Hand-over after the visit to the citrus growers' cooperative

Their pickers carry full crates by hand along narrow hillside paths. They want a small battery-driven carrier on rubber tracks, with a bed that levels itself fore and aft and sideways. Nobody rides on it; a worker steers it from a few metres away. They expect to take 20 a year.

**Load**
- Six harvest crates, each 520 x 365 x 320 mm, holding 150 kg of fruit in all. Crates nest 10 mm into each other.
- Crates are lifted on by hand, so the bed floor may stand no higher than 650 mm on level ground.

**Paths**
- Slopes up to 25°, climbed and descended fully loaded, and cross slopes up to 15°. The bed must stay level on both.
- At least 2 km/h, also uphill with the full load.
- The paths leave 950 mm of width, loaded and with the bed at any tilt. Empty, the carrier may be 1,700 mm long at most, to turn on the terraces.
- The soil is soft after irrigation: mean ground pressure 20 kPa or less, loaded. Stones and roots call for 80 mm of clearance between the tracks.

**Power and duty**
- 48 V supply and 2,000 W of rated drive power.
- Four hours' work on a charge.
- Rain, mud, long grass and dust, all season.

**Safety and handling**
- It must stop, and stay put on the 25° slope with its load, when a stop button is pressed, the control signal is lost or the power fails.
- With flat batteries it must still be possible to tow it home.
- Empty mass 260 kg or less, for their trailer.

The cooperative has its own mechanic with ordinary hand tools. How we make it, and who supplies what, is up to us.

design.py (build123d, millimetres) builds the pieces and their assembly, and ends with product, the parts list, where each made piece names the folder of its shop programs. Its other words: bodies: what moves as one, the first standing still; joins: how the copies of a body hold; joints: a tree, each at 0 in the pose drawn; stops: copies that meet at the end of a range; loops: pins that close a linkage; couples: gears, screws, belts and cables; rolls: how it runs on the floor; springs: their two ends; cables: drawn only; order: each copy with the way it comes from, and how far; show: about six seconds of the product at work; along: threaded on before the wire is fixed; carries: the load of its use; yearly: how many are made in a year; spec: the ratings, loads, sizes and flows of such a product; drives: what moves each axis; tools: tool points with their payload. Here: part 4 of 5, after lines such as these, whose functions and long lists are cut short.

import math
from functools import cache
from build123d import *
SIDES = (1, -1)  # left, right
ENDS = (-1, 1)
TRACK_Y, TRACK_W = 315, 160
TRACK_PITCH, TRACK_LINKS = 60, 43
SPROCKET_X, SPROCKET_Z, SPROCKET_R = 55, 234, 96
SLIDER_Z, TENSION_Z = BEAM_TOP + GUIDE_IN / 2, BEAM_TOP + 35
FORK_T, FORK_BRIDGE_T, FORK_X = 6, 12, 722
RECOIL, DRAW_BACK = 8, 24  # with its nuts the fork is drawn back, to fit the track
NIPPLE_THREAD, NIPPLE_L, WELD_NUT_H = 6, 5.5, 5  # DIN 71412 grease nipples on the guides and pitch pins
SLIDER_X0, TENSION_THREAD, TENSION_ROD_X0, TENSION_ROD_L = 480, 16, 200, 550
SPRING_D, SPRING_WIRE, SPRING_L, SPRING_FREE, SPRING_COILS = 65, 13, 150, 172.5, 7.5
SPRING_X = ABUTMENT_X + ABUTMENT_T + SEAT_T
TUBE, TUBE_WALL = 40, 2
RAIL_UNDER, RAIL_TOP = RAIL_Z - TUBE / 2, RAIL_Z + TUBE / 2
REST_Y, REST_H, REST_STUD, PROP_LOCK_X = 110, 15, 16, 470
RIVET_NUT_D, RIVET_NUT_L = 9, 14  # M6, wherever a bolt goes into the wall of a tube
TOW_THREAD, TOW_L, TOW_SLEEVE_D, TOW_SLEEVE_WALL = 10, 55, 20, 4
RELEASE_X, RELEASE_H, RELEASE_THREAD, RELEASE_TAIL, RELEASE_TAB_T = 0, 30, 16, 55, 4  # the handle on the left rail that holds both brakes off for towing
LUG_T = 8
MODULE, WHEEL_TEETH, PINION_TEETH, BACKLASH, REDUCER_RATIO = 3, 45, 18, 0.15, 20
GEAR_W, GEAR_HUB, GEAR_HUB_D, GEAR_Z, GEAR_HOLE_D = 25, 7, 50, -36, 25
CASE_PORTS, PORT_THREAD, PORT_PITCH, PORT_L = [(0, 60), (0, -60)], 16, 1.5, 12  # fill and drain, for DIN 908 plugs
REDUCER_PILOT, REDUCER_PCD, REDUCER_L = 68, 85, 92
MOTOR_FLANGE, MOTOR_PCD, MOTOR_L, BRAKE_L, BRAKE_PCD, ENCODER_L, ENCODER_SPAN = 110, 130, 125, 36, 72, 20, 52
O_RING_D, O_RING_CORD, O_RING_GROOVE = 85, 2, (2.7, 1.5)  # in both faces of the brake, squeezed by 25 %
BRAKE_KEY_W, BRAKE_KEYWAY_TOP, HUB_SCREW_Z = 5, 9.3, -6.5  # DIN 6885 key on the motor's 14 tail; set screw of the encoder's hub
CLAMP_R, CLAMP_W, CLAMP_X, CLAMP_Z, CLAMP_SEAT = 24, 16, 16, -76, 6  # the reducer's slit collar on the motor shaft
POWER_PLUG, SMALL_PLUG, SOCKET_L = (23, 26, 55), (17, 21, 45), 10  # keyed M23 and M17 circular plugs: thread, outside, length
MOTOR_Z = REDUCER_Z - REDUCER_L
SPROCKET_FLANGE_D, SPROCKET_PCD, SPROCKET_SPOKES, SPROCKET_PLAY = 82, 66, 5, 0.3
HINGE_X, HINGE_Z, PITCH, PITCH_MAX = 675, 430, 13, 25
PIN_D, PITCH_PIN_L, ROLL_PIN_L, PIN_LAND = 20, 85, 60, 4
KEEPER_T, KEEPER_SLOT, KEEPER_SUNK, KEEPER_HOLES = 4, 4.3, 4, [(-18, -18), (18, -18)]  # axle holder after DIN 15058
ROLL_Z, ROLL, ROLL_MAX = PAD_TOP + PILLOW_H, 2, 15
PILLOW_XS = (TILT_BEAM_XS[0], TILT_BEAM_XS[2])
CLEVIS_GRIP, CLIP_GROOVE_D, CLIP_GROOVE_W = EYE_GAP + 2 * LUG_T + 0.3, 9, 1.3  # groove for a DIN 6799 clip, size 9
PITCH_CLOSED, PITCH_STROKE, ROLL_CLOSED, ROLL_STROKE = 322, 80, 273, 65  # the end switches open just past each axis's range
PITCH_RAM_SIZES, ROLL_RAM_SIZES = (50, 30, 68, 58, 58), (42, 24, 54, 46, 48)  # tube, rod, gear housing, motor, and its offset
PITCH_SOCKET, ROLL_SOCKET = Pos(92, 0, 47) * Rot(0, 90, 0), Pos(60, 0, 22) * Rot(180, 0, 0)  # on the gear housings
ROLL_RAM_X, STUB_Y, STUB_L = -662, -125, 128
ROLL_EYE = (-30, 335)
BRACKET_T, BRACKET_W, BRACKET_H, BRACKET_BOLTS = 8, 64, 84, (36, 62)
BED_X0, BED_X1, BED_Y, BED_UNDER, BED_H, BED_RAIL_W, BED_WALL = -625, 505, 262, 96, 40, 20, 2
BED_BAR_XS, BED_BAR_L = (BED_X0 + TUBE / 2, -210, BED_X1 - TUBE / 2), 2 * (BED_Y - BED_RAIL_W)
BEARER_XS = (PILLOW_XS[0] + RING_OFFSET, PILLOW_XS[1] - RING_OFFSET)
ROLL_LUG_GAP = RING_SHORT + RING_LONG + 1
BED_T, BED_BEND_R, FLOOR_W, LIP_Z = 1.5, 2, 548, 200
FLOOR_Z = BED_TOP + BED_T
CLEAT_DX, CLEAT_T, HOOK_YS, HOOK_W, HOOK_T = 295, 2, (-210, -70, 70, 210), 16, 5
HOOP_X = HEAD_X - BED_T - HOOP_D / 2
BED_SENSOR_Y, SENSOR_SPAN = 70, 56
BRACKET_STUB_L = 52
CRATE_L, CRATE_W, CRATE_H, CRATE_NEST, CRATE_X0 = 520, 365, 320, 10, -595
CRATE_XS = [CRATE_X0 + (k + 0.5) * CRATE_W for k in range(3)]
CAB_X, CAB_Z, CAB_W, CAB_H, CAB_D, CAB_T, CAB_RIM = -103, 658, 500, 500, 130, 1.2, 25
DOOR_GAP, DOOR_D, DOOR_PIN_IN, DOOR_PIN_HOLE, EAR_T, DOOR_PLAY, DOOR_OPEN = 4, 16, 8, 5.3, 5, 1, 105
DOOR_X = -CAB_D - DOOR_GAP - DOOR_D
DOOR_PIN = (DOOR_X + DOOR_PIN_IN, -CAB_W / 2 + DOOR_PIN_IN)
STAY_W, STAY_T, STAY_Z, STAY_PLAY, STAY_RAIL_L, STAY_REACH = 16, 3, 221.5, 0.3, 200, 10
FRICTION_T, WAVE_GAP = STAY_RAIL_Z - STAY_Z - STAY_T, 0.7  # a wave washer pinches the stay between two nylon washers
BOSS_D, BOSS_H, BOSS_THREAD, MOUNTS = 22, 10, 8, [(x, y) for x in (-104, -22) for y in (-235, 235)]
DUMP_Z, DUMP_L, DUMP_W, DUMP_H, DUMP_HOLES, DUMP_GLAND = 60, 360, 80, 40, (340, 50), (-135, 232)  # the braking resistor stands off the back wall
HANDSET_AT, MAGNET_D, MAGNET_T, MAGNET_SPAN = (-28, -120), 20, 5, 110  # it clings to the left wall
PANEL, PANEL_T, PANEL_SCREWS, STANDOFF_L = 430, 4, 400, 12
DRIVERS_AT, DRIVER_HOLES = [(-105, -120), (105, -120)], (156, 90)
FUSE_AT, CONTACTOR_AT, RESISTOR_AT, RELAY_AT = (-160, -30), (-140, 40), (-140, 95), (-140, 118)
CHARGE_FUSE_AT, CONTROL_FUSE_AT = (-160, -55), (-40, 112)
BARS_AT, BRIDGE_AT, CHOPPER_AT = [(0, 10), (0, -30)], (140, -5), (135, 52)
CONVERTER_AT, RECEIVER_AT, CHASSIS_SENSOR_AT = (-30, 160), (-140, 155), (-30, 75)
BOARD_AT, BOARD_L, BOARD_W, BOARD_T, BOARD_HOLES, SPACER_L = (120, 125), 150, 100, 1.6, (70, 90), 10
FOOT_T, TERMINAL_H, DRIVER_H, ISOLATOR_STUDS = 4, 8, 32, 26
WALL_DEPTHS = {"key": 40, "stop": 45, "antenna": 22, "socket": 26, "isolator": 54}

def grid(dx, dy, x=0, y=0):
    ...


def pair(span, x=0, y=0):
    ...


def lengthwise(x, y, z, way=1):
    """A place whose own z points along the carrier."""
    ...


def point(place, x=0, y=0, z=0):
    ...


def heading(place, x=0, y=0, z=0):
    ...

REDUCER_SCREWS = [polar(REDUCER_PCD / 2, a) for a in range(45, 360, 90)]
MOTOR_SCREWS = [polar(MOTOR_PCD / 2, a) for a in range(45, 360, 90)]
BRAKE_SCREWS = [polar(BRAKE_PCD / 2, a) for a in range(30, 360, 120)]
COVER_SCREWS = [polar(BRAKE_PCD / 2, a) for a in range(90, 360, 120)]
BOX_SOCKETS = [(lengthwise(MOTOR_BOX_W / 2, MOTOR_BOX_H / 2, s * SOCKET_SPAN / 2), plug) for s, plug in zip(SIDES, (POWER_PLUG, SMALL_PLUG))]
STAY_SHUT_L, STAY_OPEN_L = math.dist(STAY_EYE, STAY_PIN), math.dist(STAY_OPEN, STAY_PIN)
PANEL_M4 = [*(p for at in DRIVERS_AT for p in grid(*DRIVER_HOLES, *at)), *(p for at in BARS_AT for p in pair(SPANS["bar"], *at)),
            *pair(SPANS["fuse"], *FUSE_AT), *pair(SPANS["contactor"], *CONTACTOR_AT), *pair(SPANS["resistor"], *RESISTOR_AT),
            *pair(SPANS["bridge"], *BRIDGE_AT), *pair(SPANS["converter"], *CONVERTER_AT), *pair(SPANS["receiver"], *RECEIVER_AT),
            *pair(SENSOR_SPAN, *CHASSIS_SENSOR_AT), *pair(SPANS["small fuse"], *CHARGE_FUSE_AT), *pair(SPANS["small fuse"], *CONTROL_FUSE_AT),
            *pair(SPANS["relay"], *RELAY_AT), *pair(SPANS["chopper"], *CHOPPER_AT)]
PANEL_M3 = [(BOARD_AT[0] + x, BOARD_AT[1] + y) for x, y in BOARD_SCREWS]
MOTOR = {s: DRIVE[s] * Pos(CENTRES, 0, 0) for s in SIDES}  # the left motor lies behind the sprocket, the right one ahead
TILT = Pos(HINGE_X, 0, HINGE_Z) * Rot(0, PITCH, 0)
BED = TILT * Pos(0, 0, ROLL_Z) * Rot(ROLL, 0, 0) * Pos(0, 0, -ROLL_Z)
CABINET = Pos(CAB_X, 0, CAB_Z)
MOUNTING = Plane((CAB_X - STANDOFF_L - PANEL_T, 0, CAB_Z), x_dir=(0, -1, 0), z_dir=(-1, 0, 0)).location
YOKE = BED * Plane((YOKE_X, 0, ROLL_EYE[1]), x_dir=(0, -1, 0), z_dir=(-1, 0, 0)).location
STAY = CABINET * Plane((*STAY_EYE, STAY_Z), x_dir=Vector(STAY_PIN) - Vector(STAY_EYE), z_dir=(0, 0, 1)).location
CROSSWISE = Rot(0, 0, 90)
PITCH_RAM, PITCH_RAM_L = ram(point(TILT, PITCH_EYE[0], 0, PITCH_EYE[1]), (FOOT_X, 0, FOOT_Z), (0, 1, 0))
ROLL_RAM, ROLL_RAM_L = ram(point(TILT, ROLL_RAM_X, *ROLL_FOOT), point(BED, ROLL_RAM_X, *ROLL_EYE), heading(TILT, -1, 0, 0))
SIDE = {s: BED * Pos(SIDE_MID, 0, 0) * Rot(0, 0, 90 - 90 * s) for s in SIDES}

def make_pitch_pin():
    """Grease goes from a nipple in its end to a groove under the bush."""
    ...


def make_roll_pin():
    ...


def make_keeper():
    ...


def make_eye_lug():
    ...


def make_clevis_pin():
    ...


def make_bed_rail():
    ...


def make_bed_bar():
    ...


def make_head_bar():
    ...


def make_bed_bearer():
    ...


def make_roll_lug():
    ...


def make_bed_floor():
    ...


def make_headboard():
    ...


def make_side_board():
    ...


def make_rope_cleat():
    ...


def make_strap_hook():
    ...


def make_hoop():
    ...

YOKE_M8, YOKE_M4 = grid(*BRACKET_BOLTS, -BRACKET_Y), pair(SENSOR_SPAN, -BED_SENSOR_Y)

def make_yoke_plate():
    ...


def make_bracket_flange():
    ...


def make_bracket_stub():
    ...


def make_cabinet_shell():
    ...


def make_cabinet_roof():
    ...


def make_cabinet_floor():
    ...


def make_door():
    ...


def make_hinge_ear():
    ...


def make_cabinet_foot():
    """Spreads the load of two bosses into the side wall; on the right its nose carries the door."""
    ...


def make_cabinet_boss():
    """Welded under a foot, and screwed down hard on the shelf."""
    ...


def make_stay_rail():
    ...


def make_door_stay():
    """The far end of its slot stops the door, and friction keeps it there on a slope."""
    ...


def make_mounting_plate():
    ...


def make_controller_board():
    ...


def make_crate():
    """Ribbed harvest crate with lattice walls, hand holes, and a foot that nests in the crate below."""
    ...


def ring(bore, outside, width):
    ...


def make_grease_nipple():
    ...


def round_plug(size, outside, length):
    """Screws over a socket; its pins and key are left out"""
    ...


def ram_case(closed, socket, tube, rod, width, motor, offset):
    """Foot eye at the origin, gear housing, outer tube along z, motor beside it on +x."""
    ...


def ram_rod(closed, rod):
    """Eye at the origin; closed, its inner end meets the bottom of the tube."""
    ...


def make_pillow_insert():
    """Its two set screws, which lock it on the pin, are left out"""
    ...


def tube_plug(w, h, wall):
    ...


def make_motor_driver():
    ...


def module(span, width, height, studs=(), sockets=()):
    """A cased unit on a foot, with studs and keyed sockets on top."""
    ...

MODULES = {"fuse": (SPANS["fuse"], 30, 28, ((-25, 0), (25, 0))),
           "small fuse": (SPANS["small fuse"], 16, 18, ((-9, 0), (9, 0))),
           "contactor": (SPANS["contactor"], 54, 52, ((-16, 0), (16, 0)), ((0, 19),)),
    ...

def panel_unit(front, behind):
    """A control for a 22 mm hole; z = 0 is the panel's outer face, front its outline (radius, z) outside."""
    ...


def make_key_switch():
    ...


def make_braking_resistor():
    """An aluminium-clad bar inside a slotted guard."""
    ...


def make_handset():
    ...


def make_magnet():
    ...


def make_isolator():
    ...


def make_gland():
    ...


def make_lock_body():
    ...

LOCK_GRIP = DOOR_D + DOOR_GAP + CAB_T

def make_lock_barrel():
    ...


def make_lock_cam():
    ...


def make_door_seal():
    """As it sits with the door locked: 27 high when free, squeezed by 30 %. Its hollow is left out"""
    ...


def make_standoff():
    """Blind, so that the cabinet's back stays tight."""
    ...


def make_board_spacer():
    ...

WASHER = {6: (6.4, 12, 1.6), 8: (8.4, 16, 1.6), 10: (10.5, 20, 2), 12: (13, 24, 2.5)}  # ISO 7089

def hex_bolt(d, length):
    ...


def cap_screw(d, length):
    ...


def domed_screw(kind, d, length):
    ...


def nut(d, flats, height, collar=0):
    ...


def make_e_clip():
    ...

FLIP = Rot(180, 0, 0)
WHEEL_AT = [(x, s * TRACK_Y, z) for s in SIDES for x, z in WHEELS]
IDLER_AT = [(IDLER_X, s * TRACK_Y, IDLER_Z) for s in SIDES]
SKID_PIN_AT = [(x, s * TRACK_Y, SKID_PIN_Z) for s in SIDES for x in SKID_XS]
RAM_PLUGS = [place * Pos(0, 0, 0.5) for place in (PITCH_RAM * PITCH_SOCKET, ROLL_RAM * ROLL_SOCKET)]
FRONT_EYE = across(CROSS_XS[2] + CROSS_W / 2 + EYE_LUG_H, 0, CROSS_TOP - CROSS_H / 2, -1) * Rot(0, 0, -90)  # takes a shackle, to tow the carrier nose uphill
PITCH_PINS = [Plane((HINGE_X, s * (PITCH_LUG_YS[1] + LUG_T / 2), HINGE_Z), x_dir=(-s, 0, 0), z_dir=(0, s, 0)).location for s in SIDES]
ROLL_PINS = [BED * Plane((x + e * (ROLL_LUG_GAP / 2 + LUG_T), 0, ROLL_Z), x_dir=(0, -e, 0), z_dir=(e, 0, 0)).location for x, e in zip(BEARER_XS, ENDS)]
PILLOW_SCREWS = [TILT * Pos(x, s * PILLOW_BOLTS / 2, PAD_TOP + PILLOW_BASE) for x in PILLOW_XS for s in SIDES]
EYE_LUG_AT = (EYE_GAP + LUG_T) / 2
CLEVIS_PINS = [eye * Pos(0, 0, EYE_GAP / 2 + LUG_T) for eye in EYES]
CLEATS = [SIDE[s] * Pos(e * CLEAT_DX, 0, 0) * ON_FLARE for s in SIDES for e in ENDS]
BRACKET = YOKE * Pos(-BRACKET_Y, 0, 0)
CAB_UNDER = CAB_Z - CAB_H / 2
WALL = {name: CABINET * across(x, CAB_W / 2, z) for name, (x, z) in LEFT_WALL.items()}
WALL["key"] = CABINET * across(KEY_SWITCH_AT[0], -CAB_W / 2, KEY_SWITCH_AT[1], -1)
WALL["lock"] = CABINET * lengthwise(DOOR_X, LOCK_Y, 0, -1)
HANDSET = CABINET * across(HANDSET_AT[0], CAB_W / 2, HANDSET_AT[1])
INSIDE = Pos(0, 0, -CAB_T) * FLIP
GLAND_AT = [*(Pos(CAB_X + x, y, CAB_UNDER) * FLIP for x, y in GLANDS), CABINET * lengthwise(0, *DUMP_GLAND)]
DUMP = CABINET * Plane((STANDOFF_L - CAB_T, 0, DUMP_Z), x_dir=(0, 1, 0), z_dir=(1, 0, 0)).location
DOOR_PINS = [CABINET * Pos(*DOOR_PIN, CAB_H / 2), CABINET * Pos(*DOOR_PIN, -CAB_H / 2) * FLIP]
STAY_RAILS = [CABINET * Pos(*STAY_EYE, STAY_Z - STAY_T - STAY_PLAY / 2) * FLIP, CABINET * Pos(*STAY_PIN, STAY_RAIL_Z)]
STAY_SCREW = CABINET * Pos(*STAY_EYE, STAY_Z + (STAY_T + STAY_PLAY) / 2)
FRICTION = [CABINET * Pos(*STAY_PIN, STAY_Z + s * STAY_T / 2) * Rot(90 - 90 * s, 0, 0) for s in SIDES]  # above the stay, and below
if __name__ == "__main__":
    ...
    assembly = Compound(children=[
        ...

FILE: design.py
        *[TILT * lengthwise(x, 0, ROLL_Z, -e) * make_pillow_insert() for x, e in zip(PILLOW_XS, ENDS)],  # Pillow insert
        *[place * ring(*WASHER[10]) for place in PILLOW_SCREWS],  # Pillow washer
        *[place * Pos(0, 0, WASHER[10][2]) * hex_bolt(10, 30) for place in PILLOW_SCREWS],  # Pillow bolt
        *[place * make_pitch_pin() for place in PITCH_PINS],  # Pitch pin
        *[place * Pos(0, 0, KEEPER_T + PIN_LAND) * make_grease_nipple() for place in PITCH_PINS],  # Grease nipple
        *[place * make_roll_pin() for place in ROLL_PINS],  # Roll pin
        *[place * make_keeper() for place in PITCH_PINS + ROLL_PINS],  # Keeper
        *[place * Pos(x, y, KEEPER_T) * hex_bolt(6, 12) for place in PITCH_PINS + ROLL_PINS for x, y in KEEPER_HOLES],  # Keeper bolt
        PITCH_RAM * ram_case(PITCH_CLOSED, PITCH_SOCKET, *PITCH_RAM_SIZES),  # Pitch actuator-1
        PITCH_RAM * Pos(0, 0, PITCH_RAM_L) * ram_rod(PITCH_CLOSED, PITCH_RAM_SIZES[1]),  # Pitch rod-1
        ROLL_RAM * ram_case(ROLL_CLOSED, ROLL_SOCKET, *ROLL_RAM_SIZES),  # Roll actuator-1
        ROLL_RAM * Pos(0, 0, ROLL_RAM_L) * ram_rod(ROLL_CLOSED, ROLL_RAM_SIZES[1]),  # Roll rod-1
        *[place * round_plug(*SMALL_PLUG) for place in RAM_PLUGS],  # Actuator plug
        *[place * make_clevis_pin() for place in CLEVIS_PINS],  # Clevis pin
        *[place * Pos(0, 0, -CLEVIS_GRIP - 1.2) * make_e_clip() for place in CLEVIS_PINS],  # E-clip

        *[BED * Pos(BED_X0, s * (BED_Y - BED_RAIL_W / 2), BED_UNDER + BED_H / 2) * make_bed_rail() for s in SIDES],  # Bed rail
        BED * Pos(BED_BAR_XS[0], 0, BED_UNDER + BED_H / 2) * CROSSWISE * make_head_bar(),  # Head bar-1
        *[BED * Pos(x, 0, BED_UNDER + BED_H / 2) * CROSSWISE * make_bed_bar() for x in BED_BAR_XS[1:]],  # Bed bar
        *[BED * Pos(x, 0, BED_UNDER + BED_H / 2) * CROSSWISE * make_bed_bearer() for x in BEARER_XS],  # Bed bearer
        *[place * Pos(0, 0, z) * make_roll_lug() for place in ROLL_PINS for z in (-LUG_T / 2, -1.5 * LUG_T - ROLL_LUG_GAP)],  # Roll lug
        BED * make_bed_floor(),  # Bed floor-1
        BED * make_headboard(),  # Headboard-1
        *[SIDE[s] * make_side_board() for s in SIDES],  # Side board
        BED * Pos(HOOP_X, 0, 0) * make_hoop(),  # Hoop-1
        YOKE * make_yoke_plate(),  # Yoke plate-1
        *[BED * Pos(BED_X1 - 5, y, BED_UNDER) * make_strap_hook() for y in HOOK_YS],  # Strap hook
        *[BED * Pos(x, s * (BED_Y - BED_RAIL_W / 2), BED_UNDER + BED_H / 2) * Rot(0, 0, turn) * tube_plug(BED_RAIL_W, BED_H, BED_WALL) for x, turn in ((BED_X0, 180), (BED_X1, 0)) for s in SIDES],  # Bed rail plug

        *[place * make_rope_cleat() for place in CLEATS],  # Rope cleat
        *[place * Pos(0, 0, -BED_T) * FLIP * domed_screw("button", 6, 12) for place in CLEATS],  # Cleat screw
        *[place * Pos(0, 0, CLEAT_T) * nut(6, 10, 5.2, 1.8) for place in CLEATS],  # Lock nut M6
        BRACKET * make_bracket_flange(),  # Bracket flange-1
        BRACKET * Pos(0, 0, BRACKET_T) * Rot(0, -90, 0) * make_bracket_stub(),  # Bracket stub-1
        *[BED * lengthwise(ROLL_RAM_X + e * EYE_LUG_AT, *ROLL_EYE) * make_eye_lug() for e in ENDS],  # Eye lug
        FRONT_EYE * make_eye_lug(),  # Eye lug-5
        BRACKET * Pos(0, 0, BRACKET_T + BRACKET_STUB_L) * Rot(0, -90, 0) * tube_plug(TUBE, TUBE, TUBE_WALL),  # Tube plug-6
        *[YOKE * Pos(x, y, BRACKET_T) * hex_bolt(8, 16) for x, y in YOKE_M8],  # Bracket bolt
        YOKE * Pos(-BED_SENSOR_Y, 0, 0) * module(*MODULES["sensor"]),  # Tilt sensor-1
        *[YOKE * Pos(x, y, FOOT_T) * domed_screw("pan", 4, 10) for x, y in YOKE_M4],  # Sensor screw
        *[BED * Pos(x, 0, FLOOR_Z) * make_crate() for x in CRATE_XS[:2]],  # Cream crate
        BED * Pos(CRATE_XS[2], 0, FLOOR_Z) * make_crate(),  # Amber crate-1
        BED * Pos(CRATE_XS[0], 0, FLOOR_Z + CRATE_H - CRATE_NEST) * make_crate(),  # Cream crate-3
        BED * Pos(CRATE_XS[1], 0, FLOOR_Z + CRATE_H - CRATE_NEST) * make_crate(),  # Yellow crate-1
        BED * Pos(CRATE_XS[2], 0, FLOOR_Z + CRATE_H - CRATE_NEST) * make_crate(),  # Orange crate-1

        CABINET * make_cabinet_shell(),  # Cabinet shell-1
        CABINET * Pos(0, 0, CAB_H / 2) * FLIP * make_cabinet_roof(),  # Cabinet roof-1
        CABINET * Pos(0, 0, -CAB_H / 2) * make_cabinet_floor(),  # Cabinet floor-1
        DOOR_PINS[0] * make_hinge_ear(),  # Hinge ear-1
        *[CABINET * Pos(0, 0, -(CAB_H + EAR_T) / 2) * Rot(turn, 0, 0) * make_cabinet_foot() for turn in (0, 180)],  # Cabinet foot
        *[place * Pos(0, 0, EAR_T) * domed_screw("button", 5, 12) for place in DOOR_PINS],  # Door pin
        DOOR_PINS[1] * FLIP * ring(5.3, 10, DOOR_PLAY),  # Door washer-1
        *[place * make_stay_rail() for place in STAY_RAILS],  # Stay rail
        STAY * make_door_stay(),  # Door stay-1
        STAY_SCREW * hex_bolt(5, 16),  # Stay screw-1
        *[place * ring(5.3, 15, FRICTION_T) for place in FRICTION],  # Friction washer
        FRICTION[1] * Pos(0, 0, FRICTION_T) * ring(5.3, 10, 0.5),  # Wave washer-1
        FRICTION[1] * Pos(0, 0, FRICTION_T + WAVE_GAP) * hex_bolt(5, 20),  # Friction screw-1
        *[place * Pos(0, 0, STAY_T / 2) * nut(5, 8, 4.7, 1.5) for place in STAY_RAILS],  # Lock nut M5
        CABINET * make_door(),  # Door-1
        CABINET * Pos(DOOR_X + CAB_T, 0, 0) * make_door_seal(),  # Door seal-1
        WALL["lock"] * make_lock_body(),  # Lock body-1
        WALL["lock"] * make_lock_barrel(),  # Lock barrel-1
        WALL["lock"] * Pos(0, 0, -LOCK_GRIP) * make_lock_cam(),  # Lock cam-1
        WALL["lock"] * Pos(0, 0, -LOCK_GRIP - 3) * FLIP * domed_screw("pan", 5, 8),  # Cam screw-1
        *[Pos(CAB_X + x, y, CAB_UNDER - EAR_T - BOSS_H) * make_cabinet_boss() for x, y in MOUNTS],  # Cabinet boss
        *[Pos(CAB_X + x, y, RAIL_TOP) * FLIP * cap_screw(BOSS_THREAD, 12) for x, y in MOUNTS],  # Cabinet screw
        *[place * make_gland() for place in GLAND_AT],  # Gland
        *[place * INSIDE * nut(20, 24, 5) for place in GLAND_AT],  # Gland nut
        HANDSET * make_handset(),  # Handset-1
        *[HANDSET * Pos(0, e * MAGNET_SPAN / 2, 0) * make_magnet() for e in ENDS],  # Handset magnet
        WALL["key"] * make_key_switch(),  # Key switch-1
        WALL["stop"] * panel_unit(((15, 0), (15, 12), (9, 12), (9, 18), (20, 18), (20, 25), (14, 30), (0, 32)), WALL_DEPTHS["stop"]),  # Stop button-1
        WALL["antenna"] * panel_unit(((22, 0), (22, 10), (17, 16), (0, 17)), WALL_DEPTHS["antenna"]),  # Antenna-1
        WALL["socket"] * panel_unit(((15, 0), (15, 4), (13, 4), (13, 20), (0, 20)), WALL_DEPTHS["socket"]),  # Charge socket-1
        WALL["isolator"] * make_isolator(),  # Isolator-1
        *[WALL[name] * INSIDE * nut(22, 27, 5) for name in ("key", "stop", "antenna", "socket", "lock")],  # Panel nut
        WALL["isolator"] * nut(22, 27, 5),  # Panel nut-6
        *[CABINET * lengthwise(0, y, z, -1) * make_standoff() for y, z in grid(PANEL_SCREWS, PANEL_SCREWS)],  # Standoff
        *[DUMP * Pos(x, y, -STANDOFF_L) * make_standoff() for x, y in grid(*DUMP_HOLES)],  # Standoff
        DUMP * make_braking_resistor(),  # Braking resistor-1
        *[DUMP * Pos(x, y, FOOT_T) * cap_screw(6, 12) for x, y in grid(*DUMP_HOLES)],  # Resistor screw
        MOUNTING * make_mounting_plate(),  # Mounting plate-1
        *[MOUNTING * Pos(x, y) * cap_screw(6, 12) for x, y in grid(PANEL_SCREWS, PANEL_SCREWS)],  # Plate screw
        *[MOUNTING * Pos(*at) * make_motor_driver() for at in DRIVERS_AT],  # Motor driver
        MOUNTING * Pos(*BARS_AT[0]) * module(*MODULES["bar"]),  # Fuse block-1
        MOUNTING * Pos(*BARS_AT[1]) * module(*MODULES["bar"]),  # Bus bar-1
        MOUNTING * Pos(*CHARGE_FUSE_AT) * module(*MODULES["small fuse"]),  # Charge fuse-1
        MOUNTING * Pos(*CONTROL_FUSE_AT) * module(*MODULES["small fuse"]),  # Control fuse-1
        MOUNTING * Pos(*FUSE_AT) * module(*MODULES["fuse"]),  # Main fuse-1
        MOUNTING * Pos(*CONTACTOR_AT) * module(*MODULES["contactor"]),  # Contactor-1
        MOUNTING * Pos(*RESISTOR_AT) * module(*MODULES["resistor"]),  # Precharge resistor-1
        MOUNTING * Pos(*RELAY_AT) * module(*MODULES["relay"]),  # Precharge relay-1
        MOUNTING * Pos(*CHOPPER_AT) * module(*MODULES["chopper"]),  # Braking chopper-1
        MOUNTING * Pos(*BRIDGE_AT) * module(*MODULES["bridge"]),  # Actuator bridge-1
        MOUNTING * Pos(*CONVERTER_AT) * module(*MODULES["converter"]),  # Converter-1
        MOUNTING * Pos(*RECEIVER_AT) * module(*MODULES["receiver"]),  # Receiver-1
        MOUNTING * Pos(*CHASSIS_SENSOR_AT) * module(*MODULES["sensor"]),  # Tilt sensor-2
        *[MOUNTING * Pos(x, y, FOOT_T) * domed_screw("pan", 4, 10) for x, y in PANEL_M4],  # Module screw
        *[MOUNTING * Pos(x, y) * make_board_spacer() for x, y in PANEL_M3],  # Board spacer
        MOUNTING * Pos(*BOARD_AT, SPACER_L) * make_controller_board(),  # Controller board-1
        *[MOUNTING * Pos(x, y, SPACER_L + BOARD_T) * domed_screw("pan", 3, 6) for x, y in PANEL_M3],  # Board screw
    ])


# ---------------------------------------------------------------- the product

BLACK, GREEN, GREY, ZINC = "#26282e paint", "#238f4c paint", "#d2d4ce paint", "zinc steel"
S235, S355, DC01, C45 = "mild steel S235", "structural steel S355", "steel DC01", "steel C45"
TURNING, GEAR_STEEL, ALUMINIUM = "free-cutting steel 11SMnPb30", "case-hardening steel 16MnCr5", "aluminium 6061-T6"
WEAR_PLATE, LIGHT_SHEET, STAINLESS = "wear steel 450 HB", "aluminium 5052-H32", "stainless steel 304"


def made(material, finish, *names):
    return {name: {"folder": name.lower().replace(" ", "_"), "material": material, "finish": finish} for name in names}


def bought(what, *names, **more):
    return {name: {"bought": what, **more} for name in names}


def thread(male, d, pitch, z0, z1, at=(0, 0)):
    return {"male": male, "d": d, "pitch": pitch, "from": [*at, z0], "to": [*at, z1]}


def socket_thread(place, plug):
    return {"male": True, "d": plug[0], "pitch": 1, "from": point(place), "to": point(place, z=SOCKET_L)}


def copies(piece, *numbers):
    return [f"{piece}-{k}" for k in numbers]


def run(piece, count, index=0, skip=0):
    """The index-th set of `count` copies of a piece, after `skip` others."""
    return copies(piece, *range(skip + index * count + 1, skip + (index + 1) * count + 1))


def put(names, way=None, travel=None):
    names = [names] if isinstance(names, str) else names
    return {"put": names, "from": list(way), "travel": travel} if way else {"put": names}


def put_along(names, *path):
    return {"put": [names] if isinstance(names, str) else names, "path": [list(move) for move in path]}


def group(name, *steps):
    return {"group": name, "steps": list(steps)}


def joined(kind, *pairs):
    """Each of the first with each of the second."""
    listed = lambda names: [names] if isinstance(names, str) else names
    return [[a, b, kind] for first, second in pairs for a in listed(first) for b in listed(second)]


def hinge(name, on, moves, at, axis, **more):
    return {"name": name, "type": "hinge", "on": on, "moves": moves, "at": list(at), "axis": list(axis), **more}


MOTOR_NAME = "brushless motor 48 V 1000 W 3000 rpm 3.2 Nm with Hall sensors, IP65"
BRAKE_NAME = "enclosed spring-applied brake 5 Nm 24 V 20 W with a sealed release lever, IP66"
REDUCER_NAME = "planetary reducer 20:1, 100 frame, 120 Nm, 22 mm keyed shaft"
PITCH_RAM_NAME = "linear actuator 48 V 6 A, 6 kN, 80 stroke, 9 mm/s, self-locking, with potentiometer and end switches, IP66"
ROLL_RAM_NAME = "linear actuator 48 V 4 A, 4 kN, 65 stroke, 7 mm/s, self-locking, with potentiometer and end switches, IP66"
PANEL_THREAD = [thread(True, 22, 1, 0, -16)]
CRATE = {"bought": "harvest crate 520 x 365 x 320", "material": "PP", "grams": 1800, "prop": True}

PIECES = {
    **made(S355, BLACK, "Left drive plate", "Right drive plate", "Pitch lug", "Foot lug", "Eye lug", "Roll lug", "Fork arm", "Fork bridge", "Skid", "Skid pin", "Lift lug",
           "Track beam", "Beam rib", "Tail gusset", "Drive member", "Cross member", "Post", "Rail", "Rest tube", "Tie tube", "Bumper bar", "Shelf", "Guide channel", "Guide saddle", "Abutment", "Abutment rib", "Slider",
           "Tilt rail", "Tilt beam", "Lift beam", "Bearing pad", "Hinge sleeve", "Ram stub", "Bed rail", "Head bar", "Bed bar", "Bed bearer", "Bracket flange", "Bracket stub"),
    **made(S235, BLACK, "Crush sleeve", "Tow sleeve", "Release tab", "Shoe post", "Service prop", "Strap hook"),
    **made(LIGHT_SHEET, BLACK, "Belly guard", "Battery tray"),
    **made(DC01, BLACK, "Battery strap"),
    **made(C45, BLACK, "Roller", "Sprocket hub"),
    **made(WEAR_PLATE, BLACK, "Sprocket"),
    **made("ductile iron", BLACK, "Idler", "Rear wheel"),
    **made(STAINLESS, "stainless steel", "Axle shim"),
    **made(C45, ZINC, "Roller axle", "Idler axle", "Pitch pin", "Roll pin", "Clevis pin"),
    **made(TURNING, ZINC, "Roller cap", "Idler cap", "Spring seat"),
    **made(TURNING, "black zinc steel", "Grass guard", "End washer"),
    **made("spring steel", BLACK, "Recoil spring"),
    **made("HDPE", "black plastic", "Guide shoe"),
    **made(ALUMINIUM, BLACK, "Bearing housing", "Gear case", "Encoder cover"),
    **made("alloy steel 42CrMo4", "blackened steel", "Sprocket shaft"),
    **made(GEAR_STEEL, "steel", "Gear wheel", "Pinion"),
    **made("rubber EPDM", "black rubber", "Battery pad"),
    **made("phosphor bronze", "bronze", "Hinge bush"),
    **made(S235, ZINC, "Keeper", "Rope cleat", "Door stay"),
    **made(DC01, GREEN, "Bed floor", "Headboard", "Side board"),
    **made(S355, GREEN, "Hoop", "Yoke plate"),
    **made(DC01, GREY, "Cabinet shell", "Cabinet roof", "Cabinet floor", "Door"),
    **made(S235, GREY, "Hinge ear", "Cabinet foot", "Cabinet boss", "Stay rail"),
    **made(LIGHT_SHEET, "aluminium", "Mounting plate"),
    **made("FR4", "green", "Controller board"),
    **bought(f"rubber track {TRACK_W} x {TRACK_PITCH} x {TRACK_LINKS} with steel cords and cores", "Track", material="rubber NR", finish="#2e2d2b rubber", grams=12500),
    **bought("BEARING 6204", "Roller bearing inner", "Roller bearing outer"),
    **bought("BEARING 6205", "Idler bearing inner", "Idler bearing outer"),
    **bought("ball bearing 6206-2RS 30 x 62 x 16", "Shaft bearing inner", material="bearing steel 100Cr6", finish="steel", grams=65),
    **bought("ball bearing 6206-2RS 30 x 62 x 16", "Shaft bearing outer", material="bearing steel 100Cr6", finish="steel", grams=135),
    **bought("double-lip shaft seal 40 x 62 x 7 NBR", "Shaft seal", material="rubber NBR", finish="black rubber", grams=18),
    **bought("parallel key DIN 6885 B 8 x 7 x 28", "Gear key", material=C45, finish="steel", grams=12),
    **bought("parallel key DIN 6885 B 8 x 7 x 36", "Sprocket key", material=C45, finish="steel", grams=16),
    **bought("screw plug DIN 908 M16 x 1.5 with a captive seal", "Port plug", finish=ZINC, grams=22, threads=[thread(True, PORT_THREAD, PORT_PITCH, 0, -PORT_L)]),
    **bought("grease nipple DIN 71412 A M6", "Grease nipple", finish=ZINC, grams=3, threads=[thread(True, NIPPLE_THREAD, 1, 0, -NIPPLE_L)]),
    **bought("weld nut DIN 929 M6", "Weld nut", material=S235, finish=BLACK, grams=3, threads=[thread(False, NIPPLE_THREAD, 1, 0, WELD_NUT_H)]),
    **bought(REDUCER_NAME, "Reducer housing", finish=BLACK, grams=2600, threads=[*(thread(False, 6, 1, 0, -15, p) for p in REDUCER_SCREWS), *(thread(False, 8, 1.25, -REDUCER_L, 15 - REDUCER_L, p) for p in MOTOR_SCREWS)]),
    **bought(REDUCER_NAME, "Reducer output", finish="steel", grams=900),
    **bought(REDUCER_NAME, "Reducer input", finish="steel", grams=200, threads=[{"male": False, "d": 5, "pitch": 0.8, "from": [CLAMP_X, -0.75, CLAMP_Z], "to": [CLAMP_X, -17, CLAMP_Z]}]),
    **bought("blanking plug 10 mm", "Access plug", material="LDPE", finish="black plastic", grams=1),
    **bought(MOTOR_NAME, "Motor stator", finish=BLACK, grams=3150, threads=[thread(False, 5, 0.8, -MOTOR_L, 12 - MOTOR_L, p) for p in BRAKE_SCREWS]),
    **bought(MOTOR_NAME, "Motor rotor", finish="steel", grams=1300),
    **bought(MOTOR_NAME, "Motor box", finish=BLACK, grams=150, threads=[socket_thread(*socket) for socket in BOX_SOCKETS]),
    **bought("M23 power plug, 4 poles, 45 A, IP67", "Power plug", finish="black plastic", grams=90, threads=[thread(False, POWER_PLUG[0], 1, 0, SOCKET_L)]),
    **bought("M17 signal plug, 17 poles, 3 A, IP67", "Signal plug", finish="black plastic", grams=45, threads=[thread(False, SMALL_PLUG[0], 1, 0, SOCKET_L)]),
    **bought("M17 plug, 7 poles, 14 A, IP67", "Actuator plug", finish="black plastic", grams=45, threads=[thread(False, SMALL_PLUG[0], 1, 0, SOCKET_L)]),
    **bought(BRAKE_NAME, "Brake magnet", finish=BLACK, grams=950,
             threads=[*(thread(False, 3, 0.5, -BRAKE_L, 8 - BRAKE_L, p) for p in pair(ENCODER_SPAN)), *(thread(False, 4, 0.7, -BRAKE_L, 10 - BRAKE_L, p) for p in COVER_SCREWS)]),
    **bought(BRAKE_NAME, "Brake disc", finish="steel", grams=120),
    **bought("spring-return T-handle for two Bowden cables, without a lock", "Release handle", finish="#c0281e plastic", grams=120, threads=[thread(True, RELEASE_THREAD, 1.5, 0, -16)]),
    **bought(f"ORING {O_RING_D}x{O_RING_CORD}", "O-ring"),
    **bought("sealing pan head screw M4 x 30, with an O-ring under its head", "Cover screw", finish="stainless steel", grams=3, threads=[thread(True, 4, 0.7, 0, -30)]),
    **bought("cable gland M12 x 1.5, IP68", "Cover gland", material="PA6", finish="black plastic", grams=4, threads=[thread(True, 12, 1.5, 0, -8)]),
    **bought("gland lock nut M12 x 1.5", "Cover gland nut", finish="brass", grams=3, threads=[thread(False, 12, 1.5, 0, 4)]),
    **bought("incremental encoder 5 V 1024 lines, 8 mm bore", "Encoder case", finish="black plastic", grams=45),
    **bought("incremental encoder 5 V 1024 lines, 8 mm bore", "Encoder disc", finish="aluminium", grams=8, threads=[{"male": False, "d": 3, "pitch": 0.5, "from": [0, 8, HUB_SCREW_Z], "to": [0, 4, HUB_SCREW_Z]}]),
    **bought("LiFePO4 battery 25.6 V 50 Ah, 100 A, with protection board and thermistor, IP65", "Battery", finish="#1c1e24 plastic", grams=11500),
    **bought("battery terminal boot for 16 mm2 cable", "Pole boot", material="rubber EPDM", finish="black rubber", grams=6),
    **bought("self-adhesive EPDM sponge pad 30 x 30 x 6", "Strap cushion", material="foam", finish="black rubber", grams=1),
    **bought("fuse 125 A 70 V in a sealed holder, IP67", "Pack fuse", finish="black plastic", grams=130),
    **bought(PITCH_RAM_NAME, "Pitch actuator", finish="#202226 paint", grams=3700, threads=[socket_thread(PITCH_SOCKET, SMALL_PLUG)]),
    **bought(PITCH_RAM_NAME, "Pitch rod", finish="stainless steel", grams=700),
    **bought(ROLL_RAM_NAME, "Roll actuator", finish="#3a3e44 paint", grams=2100, threads=[socket_thread(ROLL_SOCKET, SMALL_PLUG)]),
    **bought(ROLL_RAM_NAME, "Roll rod", finish="stainless steel", grams=400),
    **bought("pillow block bearing UCP204", "Pillow housing", material="cast iron", finish=BLACK, grams=490),
    **bought("pillow block bearing UCP204", "Pillow insert", finish="steel", grams=160),
    **bought("tube plug 40 x 40", "Tube plug", material="LDPE", finish="black plastic", grams=9),
    **bought("tube plug 50 x 30", "Tilt rail plug", material="LDPE", finish="black plastic", grams=8),
    **bought("tube plug 40 x 20", "Bed rail plug", material="LDPE", finish="black plastic", grams=5),
    **bought("eye bolt M10 x 55", "Tow eye", finish=ZINC, grams=120, threads=[thread(True, TOW_THREAD, 1.5, 0, -TOW_L)]),
    **bought("rubber buffer 30 x 15 with M6 stud", "Rest pad", finish="black rubber", grams=25, threads=[thread(True, 6, 1, 0, -REST_STUD)]),
    **bought("rubber-lined P-clip 22 mm", "Bundle clip", finish="black rubber", grams=14),
    **bought("rubber-lined P-clip 9 mm", "Actuator cable clip", finish="black rubber", grams=7),
    **bought("rubber-lined P-clip 6 mm", "Sensor cable clip", finish="black rubber", grams=6),
    **bought("cable gland M20 x 1.5, IP68", "Gland", material="PA6", finish="black plastic", grams=11, threads=[thread(True, 20, 1.5, 0, -9)]),
    **bought("gland lock nut M20 x 1.5", "Gland nut", material="PA6", finish="black plastic", grams=2, threads=[thread(False, 20, 1.5, 0, 5)]),
    **bought("rivet nut M6, knurled, with a flush head", "Rivet nut", finish=ZINC, grams=4, threads=[thread(False, 6, 1, 0, -RIVET_NUT_L)]),
    **bought("panel nut M22 x 1", "Panel nut", finish=ZINC, grams=9, threads=[thread(False, 22, 1, 0, 5)]),
    **bought("key switch 22 mm, 60 V DC 5 A, IP65, with two keys on a ring", "Key switch", finish="#4a4a48 paint", grams=80, threads=PANEL_THREAD),
    **bought("emergency stop button 22 mm, latching, 2 NC, 24 V 5 A, IP65", "Stop button", finish="#c0281e plastic", grams=60, threads=PANEL_THREAD),
    **bought("puck antenna 920 MHz, IP67", "Antenna", finish="black plastic", grams=40, threads=PANEL_THREAD),
    **bought("charge socket 2-pole 60 V 30 A with cap, IP67", "Charge socket", finish="black plastic", grams=35, threads=PANEL_THREAD),
    **bought("battery isolator switch 60 V 150 A, IP67", "Isolator", finish="#c0281e plastic", grams=160, threads=[thread(True, 22, 1, -CAB_T, 14)]),
    **bought("quarter-turn cabinet lock, slotted, IP65", "Lock body", finish=GREY, grams=25, threads=PANEL_THREAD),
    **bought("quarter-turn cabinet lock, slotted, IP65", "Lock barrel", finish=GREY, grams=22, threads=[thread(False, 5, 0.8, -LOCK_GRIP - 2.8, 8.2 - LOCK_GRIP)]),
    **bought("cam 35 mm for a quarter-turn lock", "Lock cam", finish=ZINC, grams=16),
    **bought("self-adhesive hollow EPDM sponge seal 15 x 27", "Door seal", material="foam", finish="black rubber", grams=110),
    **bought("brushless motor driver 48 V, 30 A rated, 60 A peak, CAN, with enable, Hall and encoder inputs", "Motor driver", finish="#30343c paint", grams=750),
    **bought("bus bar 150 A, five studs, on an insulating base", "Bus bar", finish="black plastic", grams=160),
    **bought("fused distribution block 150 A 70 V, with fuses of 40, 40, 30 and 15 A", "Fuse block", finish="black plastic", grams=190),
    **bought("fuse 100 A 70 V in a bolt-down holder", "Main fuse", finish="black plastic", grams=90),
    **bought("fuse 30 A 70 V in a bolt-down holder", "Charge fuse", finish="black plastic", grams=25),
    **bought("fuse 5 A 70 V in a bolt-down holder", "Control fuse", finish="black plastic", grams=25),
    **bought("contactor 150 A 60 V DC with a mirror contact, coil 24 V 0.4 A", "Contactor", finish="#d8d2c0 plastic", grams=430),
    **bought("precharge resistor 47 ohm 25 W", "Precharge resistor", finish="brass", grams=25),
    **bought("precharge relay 10 A 60 V DC, coil 24 V 0.05 A", "Precharge relay", finish="black plastic", grams=45),
    **bought("braking chopper 57 V 30 A, with a thermal switch input and a ready contact", "Braking chopper", finish="aluminium", grams=220),
    **bought("braking resistor 2.2 ohm 800 W with thermal switch and touch guard, IP65", "Braking resistor", finish="aluminium", grams=1400),
    **bought("dual H-bridge motor driver 48 V 2 x 10 A, CAN, with potentiometer inputs", "Actuator bridge", finish="#284a8c paint", grams=220),
    **bought("isolated DC converter 48 V to 24 V 100 W", "Converter", finish="aluminium", grams=300),
    **bought("radio receiver 920 MHz, 24 V 2 W, CAN, with two stop relays of 4 A", "Receiver", finish="black plastic", grams=90),
    **bought("radio handset 920 MHz with two thumb sticks, stop button and its own cells, IP65", "Handset", finish="#e0b020 plastic", grams=260),
    **bought("MAGNET 20x5", "Handset magnet"),
    **bought("two-axis tilt sensor with gyro, 24 V 1 W, CAN, IP67", "Tilt sensor", finish="aluminium", grams=80),
    **bought("brass hex spacer M3 x 10, male and female", "Board spacer", finish="brass", grams=2, threads=[thread(True, 3, 0.5, 0, -6), thread(False, 3, 0.5, SPACER_L, SPACER_L - 7)]),
    **bought("blind self-clinching standoff M6 x 12", "Standoff", finish=ZINC, grams=4, threads=[thread(False, 6, 1, STANDOFF_L, 2)]),
    "Cream crate": {**CRATE, "finish": "#f7dc96 plastic"}, "Amber crate": {**CRATE, "finish": "#f9c02a plastic"},
    "Yellow crate": {**CRATE, "finish": "#f9d83a plastic"}, "Orange crate": {**CRATE, "finish": "#f98a58 plastic"},
    # bolts and screws are of class 8.8 or better
    **bought("ISO4017 M12x25", "Axle bolt"), **bought("ISO7089 M12", "Axle washer"),
    **bought("ISO4017 M10x25", "Shaft bolt", finish="blackened steel"), **bought("ISO4017 M10x30", "Pillow bolt"), **bought("ISO7089 M10", "Pillow washer"),
    **bought("ISO4017 M8x40", "Shoe bolt"), **bought("ISO7089 M8", "Shoe washer"), **bought("ISO4017 M8x60", "Prop bolt"), **bought("ISO4017 M8x16", "Bracket bolt"),
    **bought("ISO4017 M6x16", "Guard bolt", "Tray bolt", "Strap bolt", "Clip bolt"), **bought("ISO4017 M6x12", "Keeper bolt"), **bought("ISO4017 M6x20", "Fuse bolt"),
    **bought("ISO4762 M8x20", "Housing screw", "Motor screw"), **bought("ISO4762 M6x20", "Case screw", "Reducer screw"), **bought("ISO4762 M6x12", "Plate screw", "Resistor screw"),
    **bought("ISO4762 M8x25", "Sprocket screw"), **bought("ISO4762 M8x12", "Cabinet screw"),
    **bought("ISO4762 M5x45", "Brake screw"), **bought("ISO4762 M5x16", "Collar screw"), **bought("ISO4762 M3x8", "Encoder screw"), **bought("ISO4026 M5x8", "Set screw"), **bought("ISO4026 M3x4", "Hub screw"),
    **bought("ISO2338 6x16", "Dowel"),
    **bought("ISO7380 M6x12", "Cleat screw"), **bought("ISO7380 M5x12", "Door pin"), **bought("NYLON M5", "Door washer"), **bought("ISO4017 M5x16", "Stay screw"),
    **bought("ISO4017 M5x20", "Friction screw"), **bought("DIN137 M5", "Wave washer"), **bought("nylon washer 5.3 x 15 x 2.5", "Friction washer", material="PA6", finish="white plastic", grams=0.5),
    **bought("ISO7045 M5x8", "Cam screw"), **bought("ISO7045 M4x10", "Module screw", "Sensor screw"), **bought("ISO7045 M3x6", "Board screw"),
    **bought("ISO7040 M10", "Lock nut M10"), **bought("ISO4035 M16x1.5", "Handle nut"),
    **bought("ISO7040 M8", "Lock nut M8"), **bought("ISO7040 M6", "Lock nut M6"), **bought("ISO7040 M5", "Lock nut M5"), **bought("ISO4032 M16", "Tension nut"), **bought("ISO4035 M16", "Jam nut"),
    **bought(f"ROD M16x{TENSION_ROD_L}", "Tension rod"), **bought("DIN6799 9", "E-clip"),
}

FORWARD, BACK, LEFT, RIGHT, ABOVE, BELOW = (1, 0, 0), (-1, 0, 0), (0, 1, 0), (0, -1, 0), (0, 0, 1), (0, 0, -1)
SIDE_NAMES = ("left", "right")
WHEEL_NAMES = [f"{side} {wheel}" for side in SIDE_NAMES for wheel in ("rear wheel", "roller 1", "roller 2", "roller 3", "roller 4")]
WHEEL_COPIES = [name for k in (0, 1) for name in (f"Rear wheel-{k + 1}", *run("Roller", 4, k))]
IDLER_BOLTS = 2 * len(WHEEL_AT + SKID_PIN_AT)  # axle bolts before the idlers'
CRATES = [("Cream crate-1", "Cream crate-3"), ("Cream crate-2", "Yellow crate-1"), ("Amber crate-1", "Orange crate-1")]

MEMBERS, TILT_BEAMS = ["Drive member-1", *run("Cross member", 2)], [*run("Tilt beam", 2), "Lift beam-1"]
BED_BARS = ["Head bar-1", *run("Bed bar", 2), *run("Bed bearer", 2)]
RAIL_NUTS, TILT_NUTS, REST_NUTS, FUSE_NUTS, TRAY_NUTS = (run("Rivet nut", count, skip=skip) for count, skip in ((4, 2), (4, 6), (2, 10), (2, 12), (12, 18)))
UNDER_NUTS, REAR_NUTS = run("Rivet nut", 2) + run("Rivet nut", 4, skip=14), run("Rivet nut", 2, skip=30)
RAIL_CLIP_NAMES, TILT_CLIP_NAMES = (run("Sensor cable clip", 2, k) + run("Actuator cable clip", 2, k) for k in (0, 1))
RAIL_CLIP_BOLTS, TILT_CLIP_BOLTS = (run("Clip bolt", 4, k, 2) for k in (0, 1))
DOOR = ["Door-1", "Door seal-1", "Lock body-1", "Panel nut-5", "Stay rail-1", "Stay screw-1", "Lock nut M5-1"]
DOOR_LOCK = ["Lock barrel-1", "Lock cam-1", "Cam screw-1"]

BODIES = {"chassis": ["Track beam-1"], **{name: [wheel, *run("Roller bearing outer", 2, n)] for n, (name, wheel) in enumerate(zip(WHEEL_NAMES, WHEEL_COPIES))}}
JOINTS = [hinge(name, "chassis", name, at, LEFT) for name, at in zip(WHEEL_NAMES, WHEEL_AT)]
JOINS, COUPLES, DRIVES, SPRINGS, STOPS = [], [], [], [], []
# Frames are MAG fillet-welded in jigs, the bed's sheets are stitched on, and the cabinet is TIG-welded tight.
# The bed is one weldment, coated green; its underframe is then sprayed black against stone chips.
# Every screw without a lock nut is set with medium threadlocker. The gear cases are closed with liquid gasket and half filled with fluid grease.
# Each guide channel is welded over a mandrel of its inside size.
for k, (side, s) in enumerate(zip(SIDE_NAMES, SIDES)):
    own = lambda *pieces: [f"{piece}-{k + 1}" for piece in pieces]
    two = lambda *pieces: [name for piece in pieces for name in run(piece, 2, k)]
    sprocket, pinion, rotor, fork, idler = (f"{side} {name}" for name in ("sprocket", "pinion", "rotor", "fork", "idler"))
    BODIES[sprocket] = [*own("Sprocket", "Sprocket hub", "Sprocket shaft", "Gear wheel", "Grass guard", "Gear key", "Sprocket key"), *two("Shaft bearing inner", "End washer", "Shaft bolt"),
                        *run("Sprocket screw", SPROCKET_SPOKES, k)]
    BODIES[pinion] = own("Pinion", "Set screw", "Reducer output")
    BODIES[rotor] = own("Motor rotor", "Reducer input", "Collar screw", "Brake disc", "Encoder disc", "Hub screw")
    BODIES[fork] = [*own("Slider", "Fork bridge", "Tension rod", "Idler axle"), *two("Fork arm", "Tension nut", "Jam nut", "Idler bearing inner", "Idler cap"),
                    two("Spring seat")[1], *(name for piece in ("Axle bolt", "Axle washer", "Axle shim") for name in run(piece, 2, k, IDLER_BOLTS))]
    BODIES[idler] = own("Idler") + two("Idler bearing outer")
    JOINTS += [hinge(sprocket, "chassis", sprocket, (SPROCKET_X, s * TRACK_Y, SPROCKET_Z), LEFT),
               hinge(pinion, "chassis", pinion, point(MOTOR[s], 0, 0, GEAR_Z), LEFT),
               hinge(rotor, "chassis", rotor, point(MOTOR[s], 0, 0, MOTOR_Z), LEFT),
               {"name": fork, "type": "slide", "on": "chassis", "moves": fork, "at": [FORK_X, s * TRACK_Y, SLIDER_Z], "axis": FORWARD, "range": [-RECOIL, 0]},
               hinge(idler, fork, idler, IDLER_AT[k], LEFT)]
    STOPS += [{"joint": fork, "at": 0, "between": [two("Tension nut")[0], *own("Abutment")]}, {"joint": fork, "at": -RECOIL, "between": two("Spring seat")}]
    SPRINGS += [{"copy": f"Recoil spring-{k + 1}", "from": ["chassis", [SPRING_X, s * TRACK_Y, TENSION_Z]], "to": [fork, [SPRING_X + SPRING_L, s * TRACK_Y, TENSION_Z]]}]
    COUPLES += [{"follows": pinion, "drive": sprocket, "ratio": -WHEEL_TEETH / PINION_TEETH, "between": own("Pinion", "Gear wheel")},
                {"follows": rotor, "drive": pinion, "ratio": REDUCER_RATIO, "between": own("Reducer input", "Reducer output"), "unit": True},
                *({"follows": name, "drive": sprocket, "between": [wheel, *own("Sprocket")], "belt": f"Track-{k + 1}"}
                  for name, wheel in [*zip(WHEEL_NAMES, WHEEL_COPIES)][5 * k:5 * k + 5] + [(idler, f"Idler-{k + 1}")])]
    # 3.2 N m x 50 at 85 %, twice that at the driver's peak current; 60 rpm is 2.4 km/h. Loaded on 25 degrees it takes 112 N m to climb, and 85 of the brake's 250 to stand
    DRIVES += [{"joint": sprocket, "by": own("Motor stator", "Motor rotor"), "rated": 135, "peak": 270, "speed": 360, "brake": True}]
    beam, rail, plate = f"Track beam-{k + 1}", f"Rail-{k + 1}", f"{side.title()} drive plate-1"
    JOINS += joined("weld", (beam, MEMBERS + own("Guide channel", "Abutment", "Tail gusset") + two("Beam rib", "Guide saddle", "Abutment rib")),
                    (own("Abutment"), two("Abutment rib")), (two("Post")[0], MEMBERS[1]), (two("Post")[1], MEMBERS[2]),
                    (rail, [*two("Post", "Pitch lug"), plate, "Rest tube-1", "Tie tube-1", "Bumper bar-1", "Shelf-1"]), ([plate, *own("Tail gusset")], MEMBERS[0]), (own("Foot lug"), MEMBERS[2]),
                    (own("Shoe post", "Weld nut") + two("Guide saddle"), own("Guide channel")), (own("Skid"), two("Skid pin")), (own("Slider"), own("Fork bridge")), (own("Fork bridge"), two("Fork arm")),
                    (own("Tilt rail"), TILT_BEAMS + own("Hinge sleeve")), (own("Bed rail"), BED_BARS + own("Side board")),
                    (own("Bed bearer"), two("Roll lug")), (own("Side board", "Bed rail"), "Bed floor-1"), (own("Cabinet foot"), ["Cabinet floor-1", *copies("Cabinet boss", k + 1, k + 3)]))
    JOINS += joined("press", (own("Idler"), two("Idler bearing outer")), (own("Idler axle"), two("Idler cap")), (own("Sprocket shaft"), two("Shaft bearing inner")),
                    (own("Battery"), two("Pole boot")), (own("Bearing housing"), own("Shaft seal") + two("Shaft bearing outer")[:1]), (own("Gear case"), two("Dowel")), (own("Hinge sleeve"), own("Hinge bush")),
                    (own("Reducer housing"), own("Access plug")), (rail, own("Tube plug")), ("Bumper bar-1", f"Tube plug-{k + 3}"),
                    (own("Tilt rail"), copies("Tilt rail plug", k + 1, k + 3)), (own("Bed rail"), copies("Bed rail plug", k + 1, k + 3)))
    JOINS += joined("clamp", (own("Reducer input"), own("Motor rotor"))) + joined("glue", (own("Battery tray"), own("Battery pad")), (own("Battery strap"), two("Strap cushion")))
JOINS += joined("press", *((wheel, run("Roller bearing outer", 2, n)) for n, wheel in enumerate(WHEEL_COPIES)), ("Ram stub-1", "Tube plug-5"), ("Bracket stub-1", "Tube plug-6"),
                *((f"Roller axle-{n + 1}", run("Roller cap", 2, n)) for n in range(len(WHEEL_AT))), ("Cabinet shell-1", run("Standoff", 8)))
JOINS += joined("crimp", ("Rest tube-1", UNDER_NUTS[:2] + REST_NUTS + FUSE_NUTS), ("Rail-1", RAIL_NUTS[:2] + REAR_NUTS[:1]), ("Rail-2", RAIL_NUTS[2:] + REAR_NUTS[1:]), ("Tilt rail-1", TILT_NUTS[:2]), ("Tilt rail-2", TILT_NUTS[2:]),
                (MEMBERS[0], UNDER_NUTS[2:4]), (MEMBERS[1], UNDER_NUTS[4:] + TRAY_NUTS[:6]), (MEMBERS[2], TRAY_NUTS[6:]))
JOINS += joined("weld", ("Bumper bar-1", "Tow sleeve-1"), (MEMBERS[2], "Eye lug-5"), ("Rail-1", "Release tab-1"), ("Tilt rail-2", run("Crush sleeve", 2)), ("Tilt beam-1", ["Bearing pad-1", "Ram stub-1"]),
                ("Tilt beam-2", "Bearing pad-2"), ("Lift beam-1", run("Lift lug", 2)), ("Ram stub-1", run("Eye lug", 2)),
                ("Bracket stub-1", ["Bracket flange-1", *run("Eye lug", 2, 1)]), ("Bed bar-2", run("Strap hook", 4)), ("Bed floor-1", ["Headboard-1", *BED_BARS]),
                ("Hoop-1", ["Head bar-1", "Headboard-1", "Yoke plate-1"]), ("Cabinet shell-1", ["Cabinet roof-1", "Cabinet floor-1"]),
                ("Cabinet roof-1", ["Hinge ear-1", "Stay rail-2"]), ("Door-1", "Stay rail-1"))
JOINS += joined("snap", *((f"Clevis pin-{n}", f"E-clip-{n}") for n in range(1, 5))) + joined("glue", ("Door-1", "Door seal-1"), ("Handset-1", run("Handset magnet", 2)))
JOINS += joined("magnet", (run("Handset magnet", 2), "Cabinet shell-1"))
JOINS += joined("rests", *(rest for lower, upper in CRATES for rest in ((lower, "Bed floor-1"), (upper, lower))))

BODIES |= {
    "tilt frame": [*run("Tilt rail", 2), *TILT_BEAMS, *run("Bearing pad", 2), *run("Hinge sleeve", 2), *run("Hinge bush", 2), "Ram stub-1", *run("Lift lug", 2), *run("Eye lug", 2), "Tube plug-5",
                   *run("Tilt rail plug", 4), "Service prop-1", *run("Prop bolt", 2), *run("Crush sleeve", 2), *run("Lock nut M8", 2, 2), *run("Pillow housing", 2), *run("Pillow washer", 4), *run("Pillow bolt", 4),
                   *copies("Clevis pin", 1, 3), *copies("E-clip", 1, 3), *TILT_NUTS, *TILT_CLIP_NAMES, *TILT_CLIP_BOLTS],
    "bed": [*run("Bed rail", 2), *BED_BARS, *run("Roll lug", 4), "Bed floor-1", "Headboard-1", *run("Side board", 2), "Hoop-1", "Yoke plate-1", *run("Strap hook", 4),
            *run("Bed rail plug", 4), *run("Rope cleat", 4), *run("Cleat screw", 4), *run("Lock nut M6", 4), "Bracket flange-1", "Bracket stub-1", *run("Eye lug", 2, 1), "Tube plug-6",
            *run("Bracket bolt", 4), "Tilt sensor-1", *run("Sensor screw", 2), *run("Roll pin", 2), *run("Pillow insert", 2), *run("Keeper", 2, 1), *run("Keeper bolt", 4, 1), "Clevis pin-4", "E-clip-4",
            *(crate for stack in CRATES for crate in stack)],
    "pitch actuator": ["Pitch actuator-1", "Actuator plug-1"], "pitch rod": ["Pitch rod-1"], "roll actuator": ["Roll actuator-1", "Actuator plug-2"], "roll rod": ["Roll rod-1"],
    "door": DOOR, "door lock": DOOR_LOCK, "door stay": ["Door stay-1"],
}

TILT_X, TILT_UP, BED_UP = heading(TILT, 1), heading(TILT, z=1), heading(BED, z=1)
TILT_BACK, TILT_DOWN, BED_DOWN, BED_LEFT, BED_RIGHT = heading(TILT, -1), heading(TILT, z=-1), heading(BED, z=-1), heading(BED, y=1), heading(BED, y=-1)
JOINTS += [hinge("bed pitch", "chassis", "tilt frame", (HINGE_X, 0, HINGE_Z), LEFT, range=[-PITCH, PITCH_MAX - PITCH]),
           hinge("bed roll", "tilt frame", "bed", point(TILT, 0, 0, ROLL_Z), TILT_X, range=[-ROLL_MAX - ROLL, ROLL_MAX - ROLL]),
           hinge("door", "chassis", "door", point(CABINET, *DOOR_PIN), ABOVE, range=[0, DOOR_OPEN], after={"door lock": 90}, holds_by=["Friction washer-2", "Door stay-1"]),
           hinge("door lock", "door", "door lock", point(WALL["lock"]), FORWARD, range=[0, 90], holds_by=["Lock body-1", "Lock barrel-1"]),
           hinge("door stay", "door", "door stay", point(STAY), ABOVE)]
STOPS += [{"joint": "door", "at": DOOR_OPEN, "between": ["Door stay-1", "Friction screw-1"]}]
LOOPS = [{"between": ["door stay", "chassis"], "type": "slot", "at": point(STAY, STAY_SHUT_L), "axis": ABOVE, "along": heading(STAY, 1)}]
for name, place, length, closed, stroke, other in (("pitch", PITCH_RAM, PITCH_RAM_L, PITCH_CLOSED, PITCH_STROKE, "chassis"), ("roll", ROLL_RAM, ROLL_RAM_L, ROLL_CLOSED, ROLL_STROKE, "bed")):
    JOINTS += [hinge(f"{name} actuator eye", "tilt frame", f"{name} actuator", point(place), heading(place, y=1)),
               {"name": f"{name} stroke", "type": "slide", "on": f"{name} actuator", "moves": f"{name} rod", "at": point(place, z=length), "axis": heading(place, z=1),
                "range": [round(closed - length, 2), round(closed + stroke - length, 2)], "holds_by": [f"{name.title()} actuator-1", f"{name.title()} rod-1"]}]
    LOOPS += [{"between": [f"{name} rod", other], "at": point(place, z=length), "axis": heading(place, y=1)}]
# 6 kN on a lever of 160 mm or more, and 4 kN on one of 100 mm or more; the bridge cuts out at 1.2 times that.
# These two have no brake of their own: their screws lock themselves
DRIVES += [{"joint": "bed pitch", "by": ["Pitch actuator-1", "Pitch rod-1"], "rated": 950, "peak": 1150, "speed": 3, "brake": True},
           {"joint": "bed roll", "by": ["Roll actuator-1", "Roll rod-1"], "rated": 400, "peak": 480, "speed": 3.5, "brake": True}]


def wheel_steps(name, wheel, kind, n):
    """A wheel with its two bearings, axle and caps, built aside."""
    bearing = lambda e: [f"{kind} bearing inner-{2 * n + e}", f"{kind} bearing outer-{2 * n + e}"]
    return group(name, put(wheel), put(bearing(1), LEFT, 60), put(f"{kind} axle-{n + 1}", RIGHT, 120), put(bearing(2), RIGHT, 60), put(f"{kind} cap-{2 * n + 1}", LEFT, 40), put(f"{kind} cap-{2 * n + 2}", RIGHT, 40))


def axle_bolts(numbers):
    """The bolts are started, and tightened once the shims are in."""
    return [*(put(copies(piece, *(2 * n + e for n in numbers)), way, 45) for e, way in ((1, LEFT), (2, RIGHT)) for piece in ("Axle washer", "Axle bolt")),
            put([name for n in numbers for name in run("Axle shim", 2, n)], BELOW, 50)]
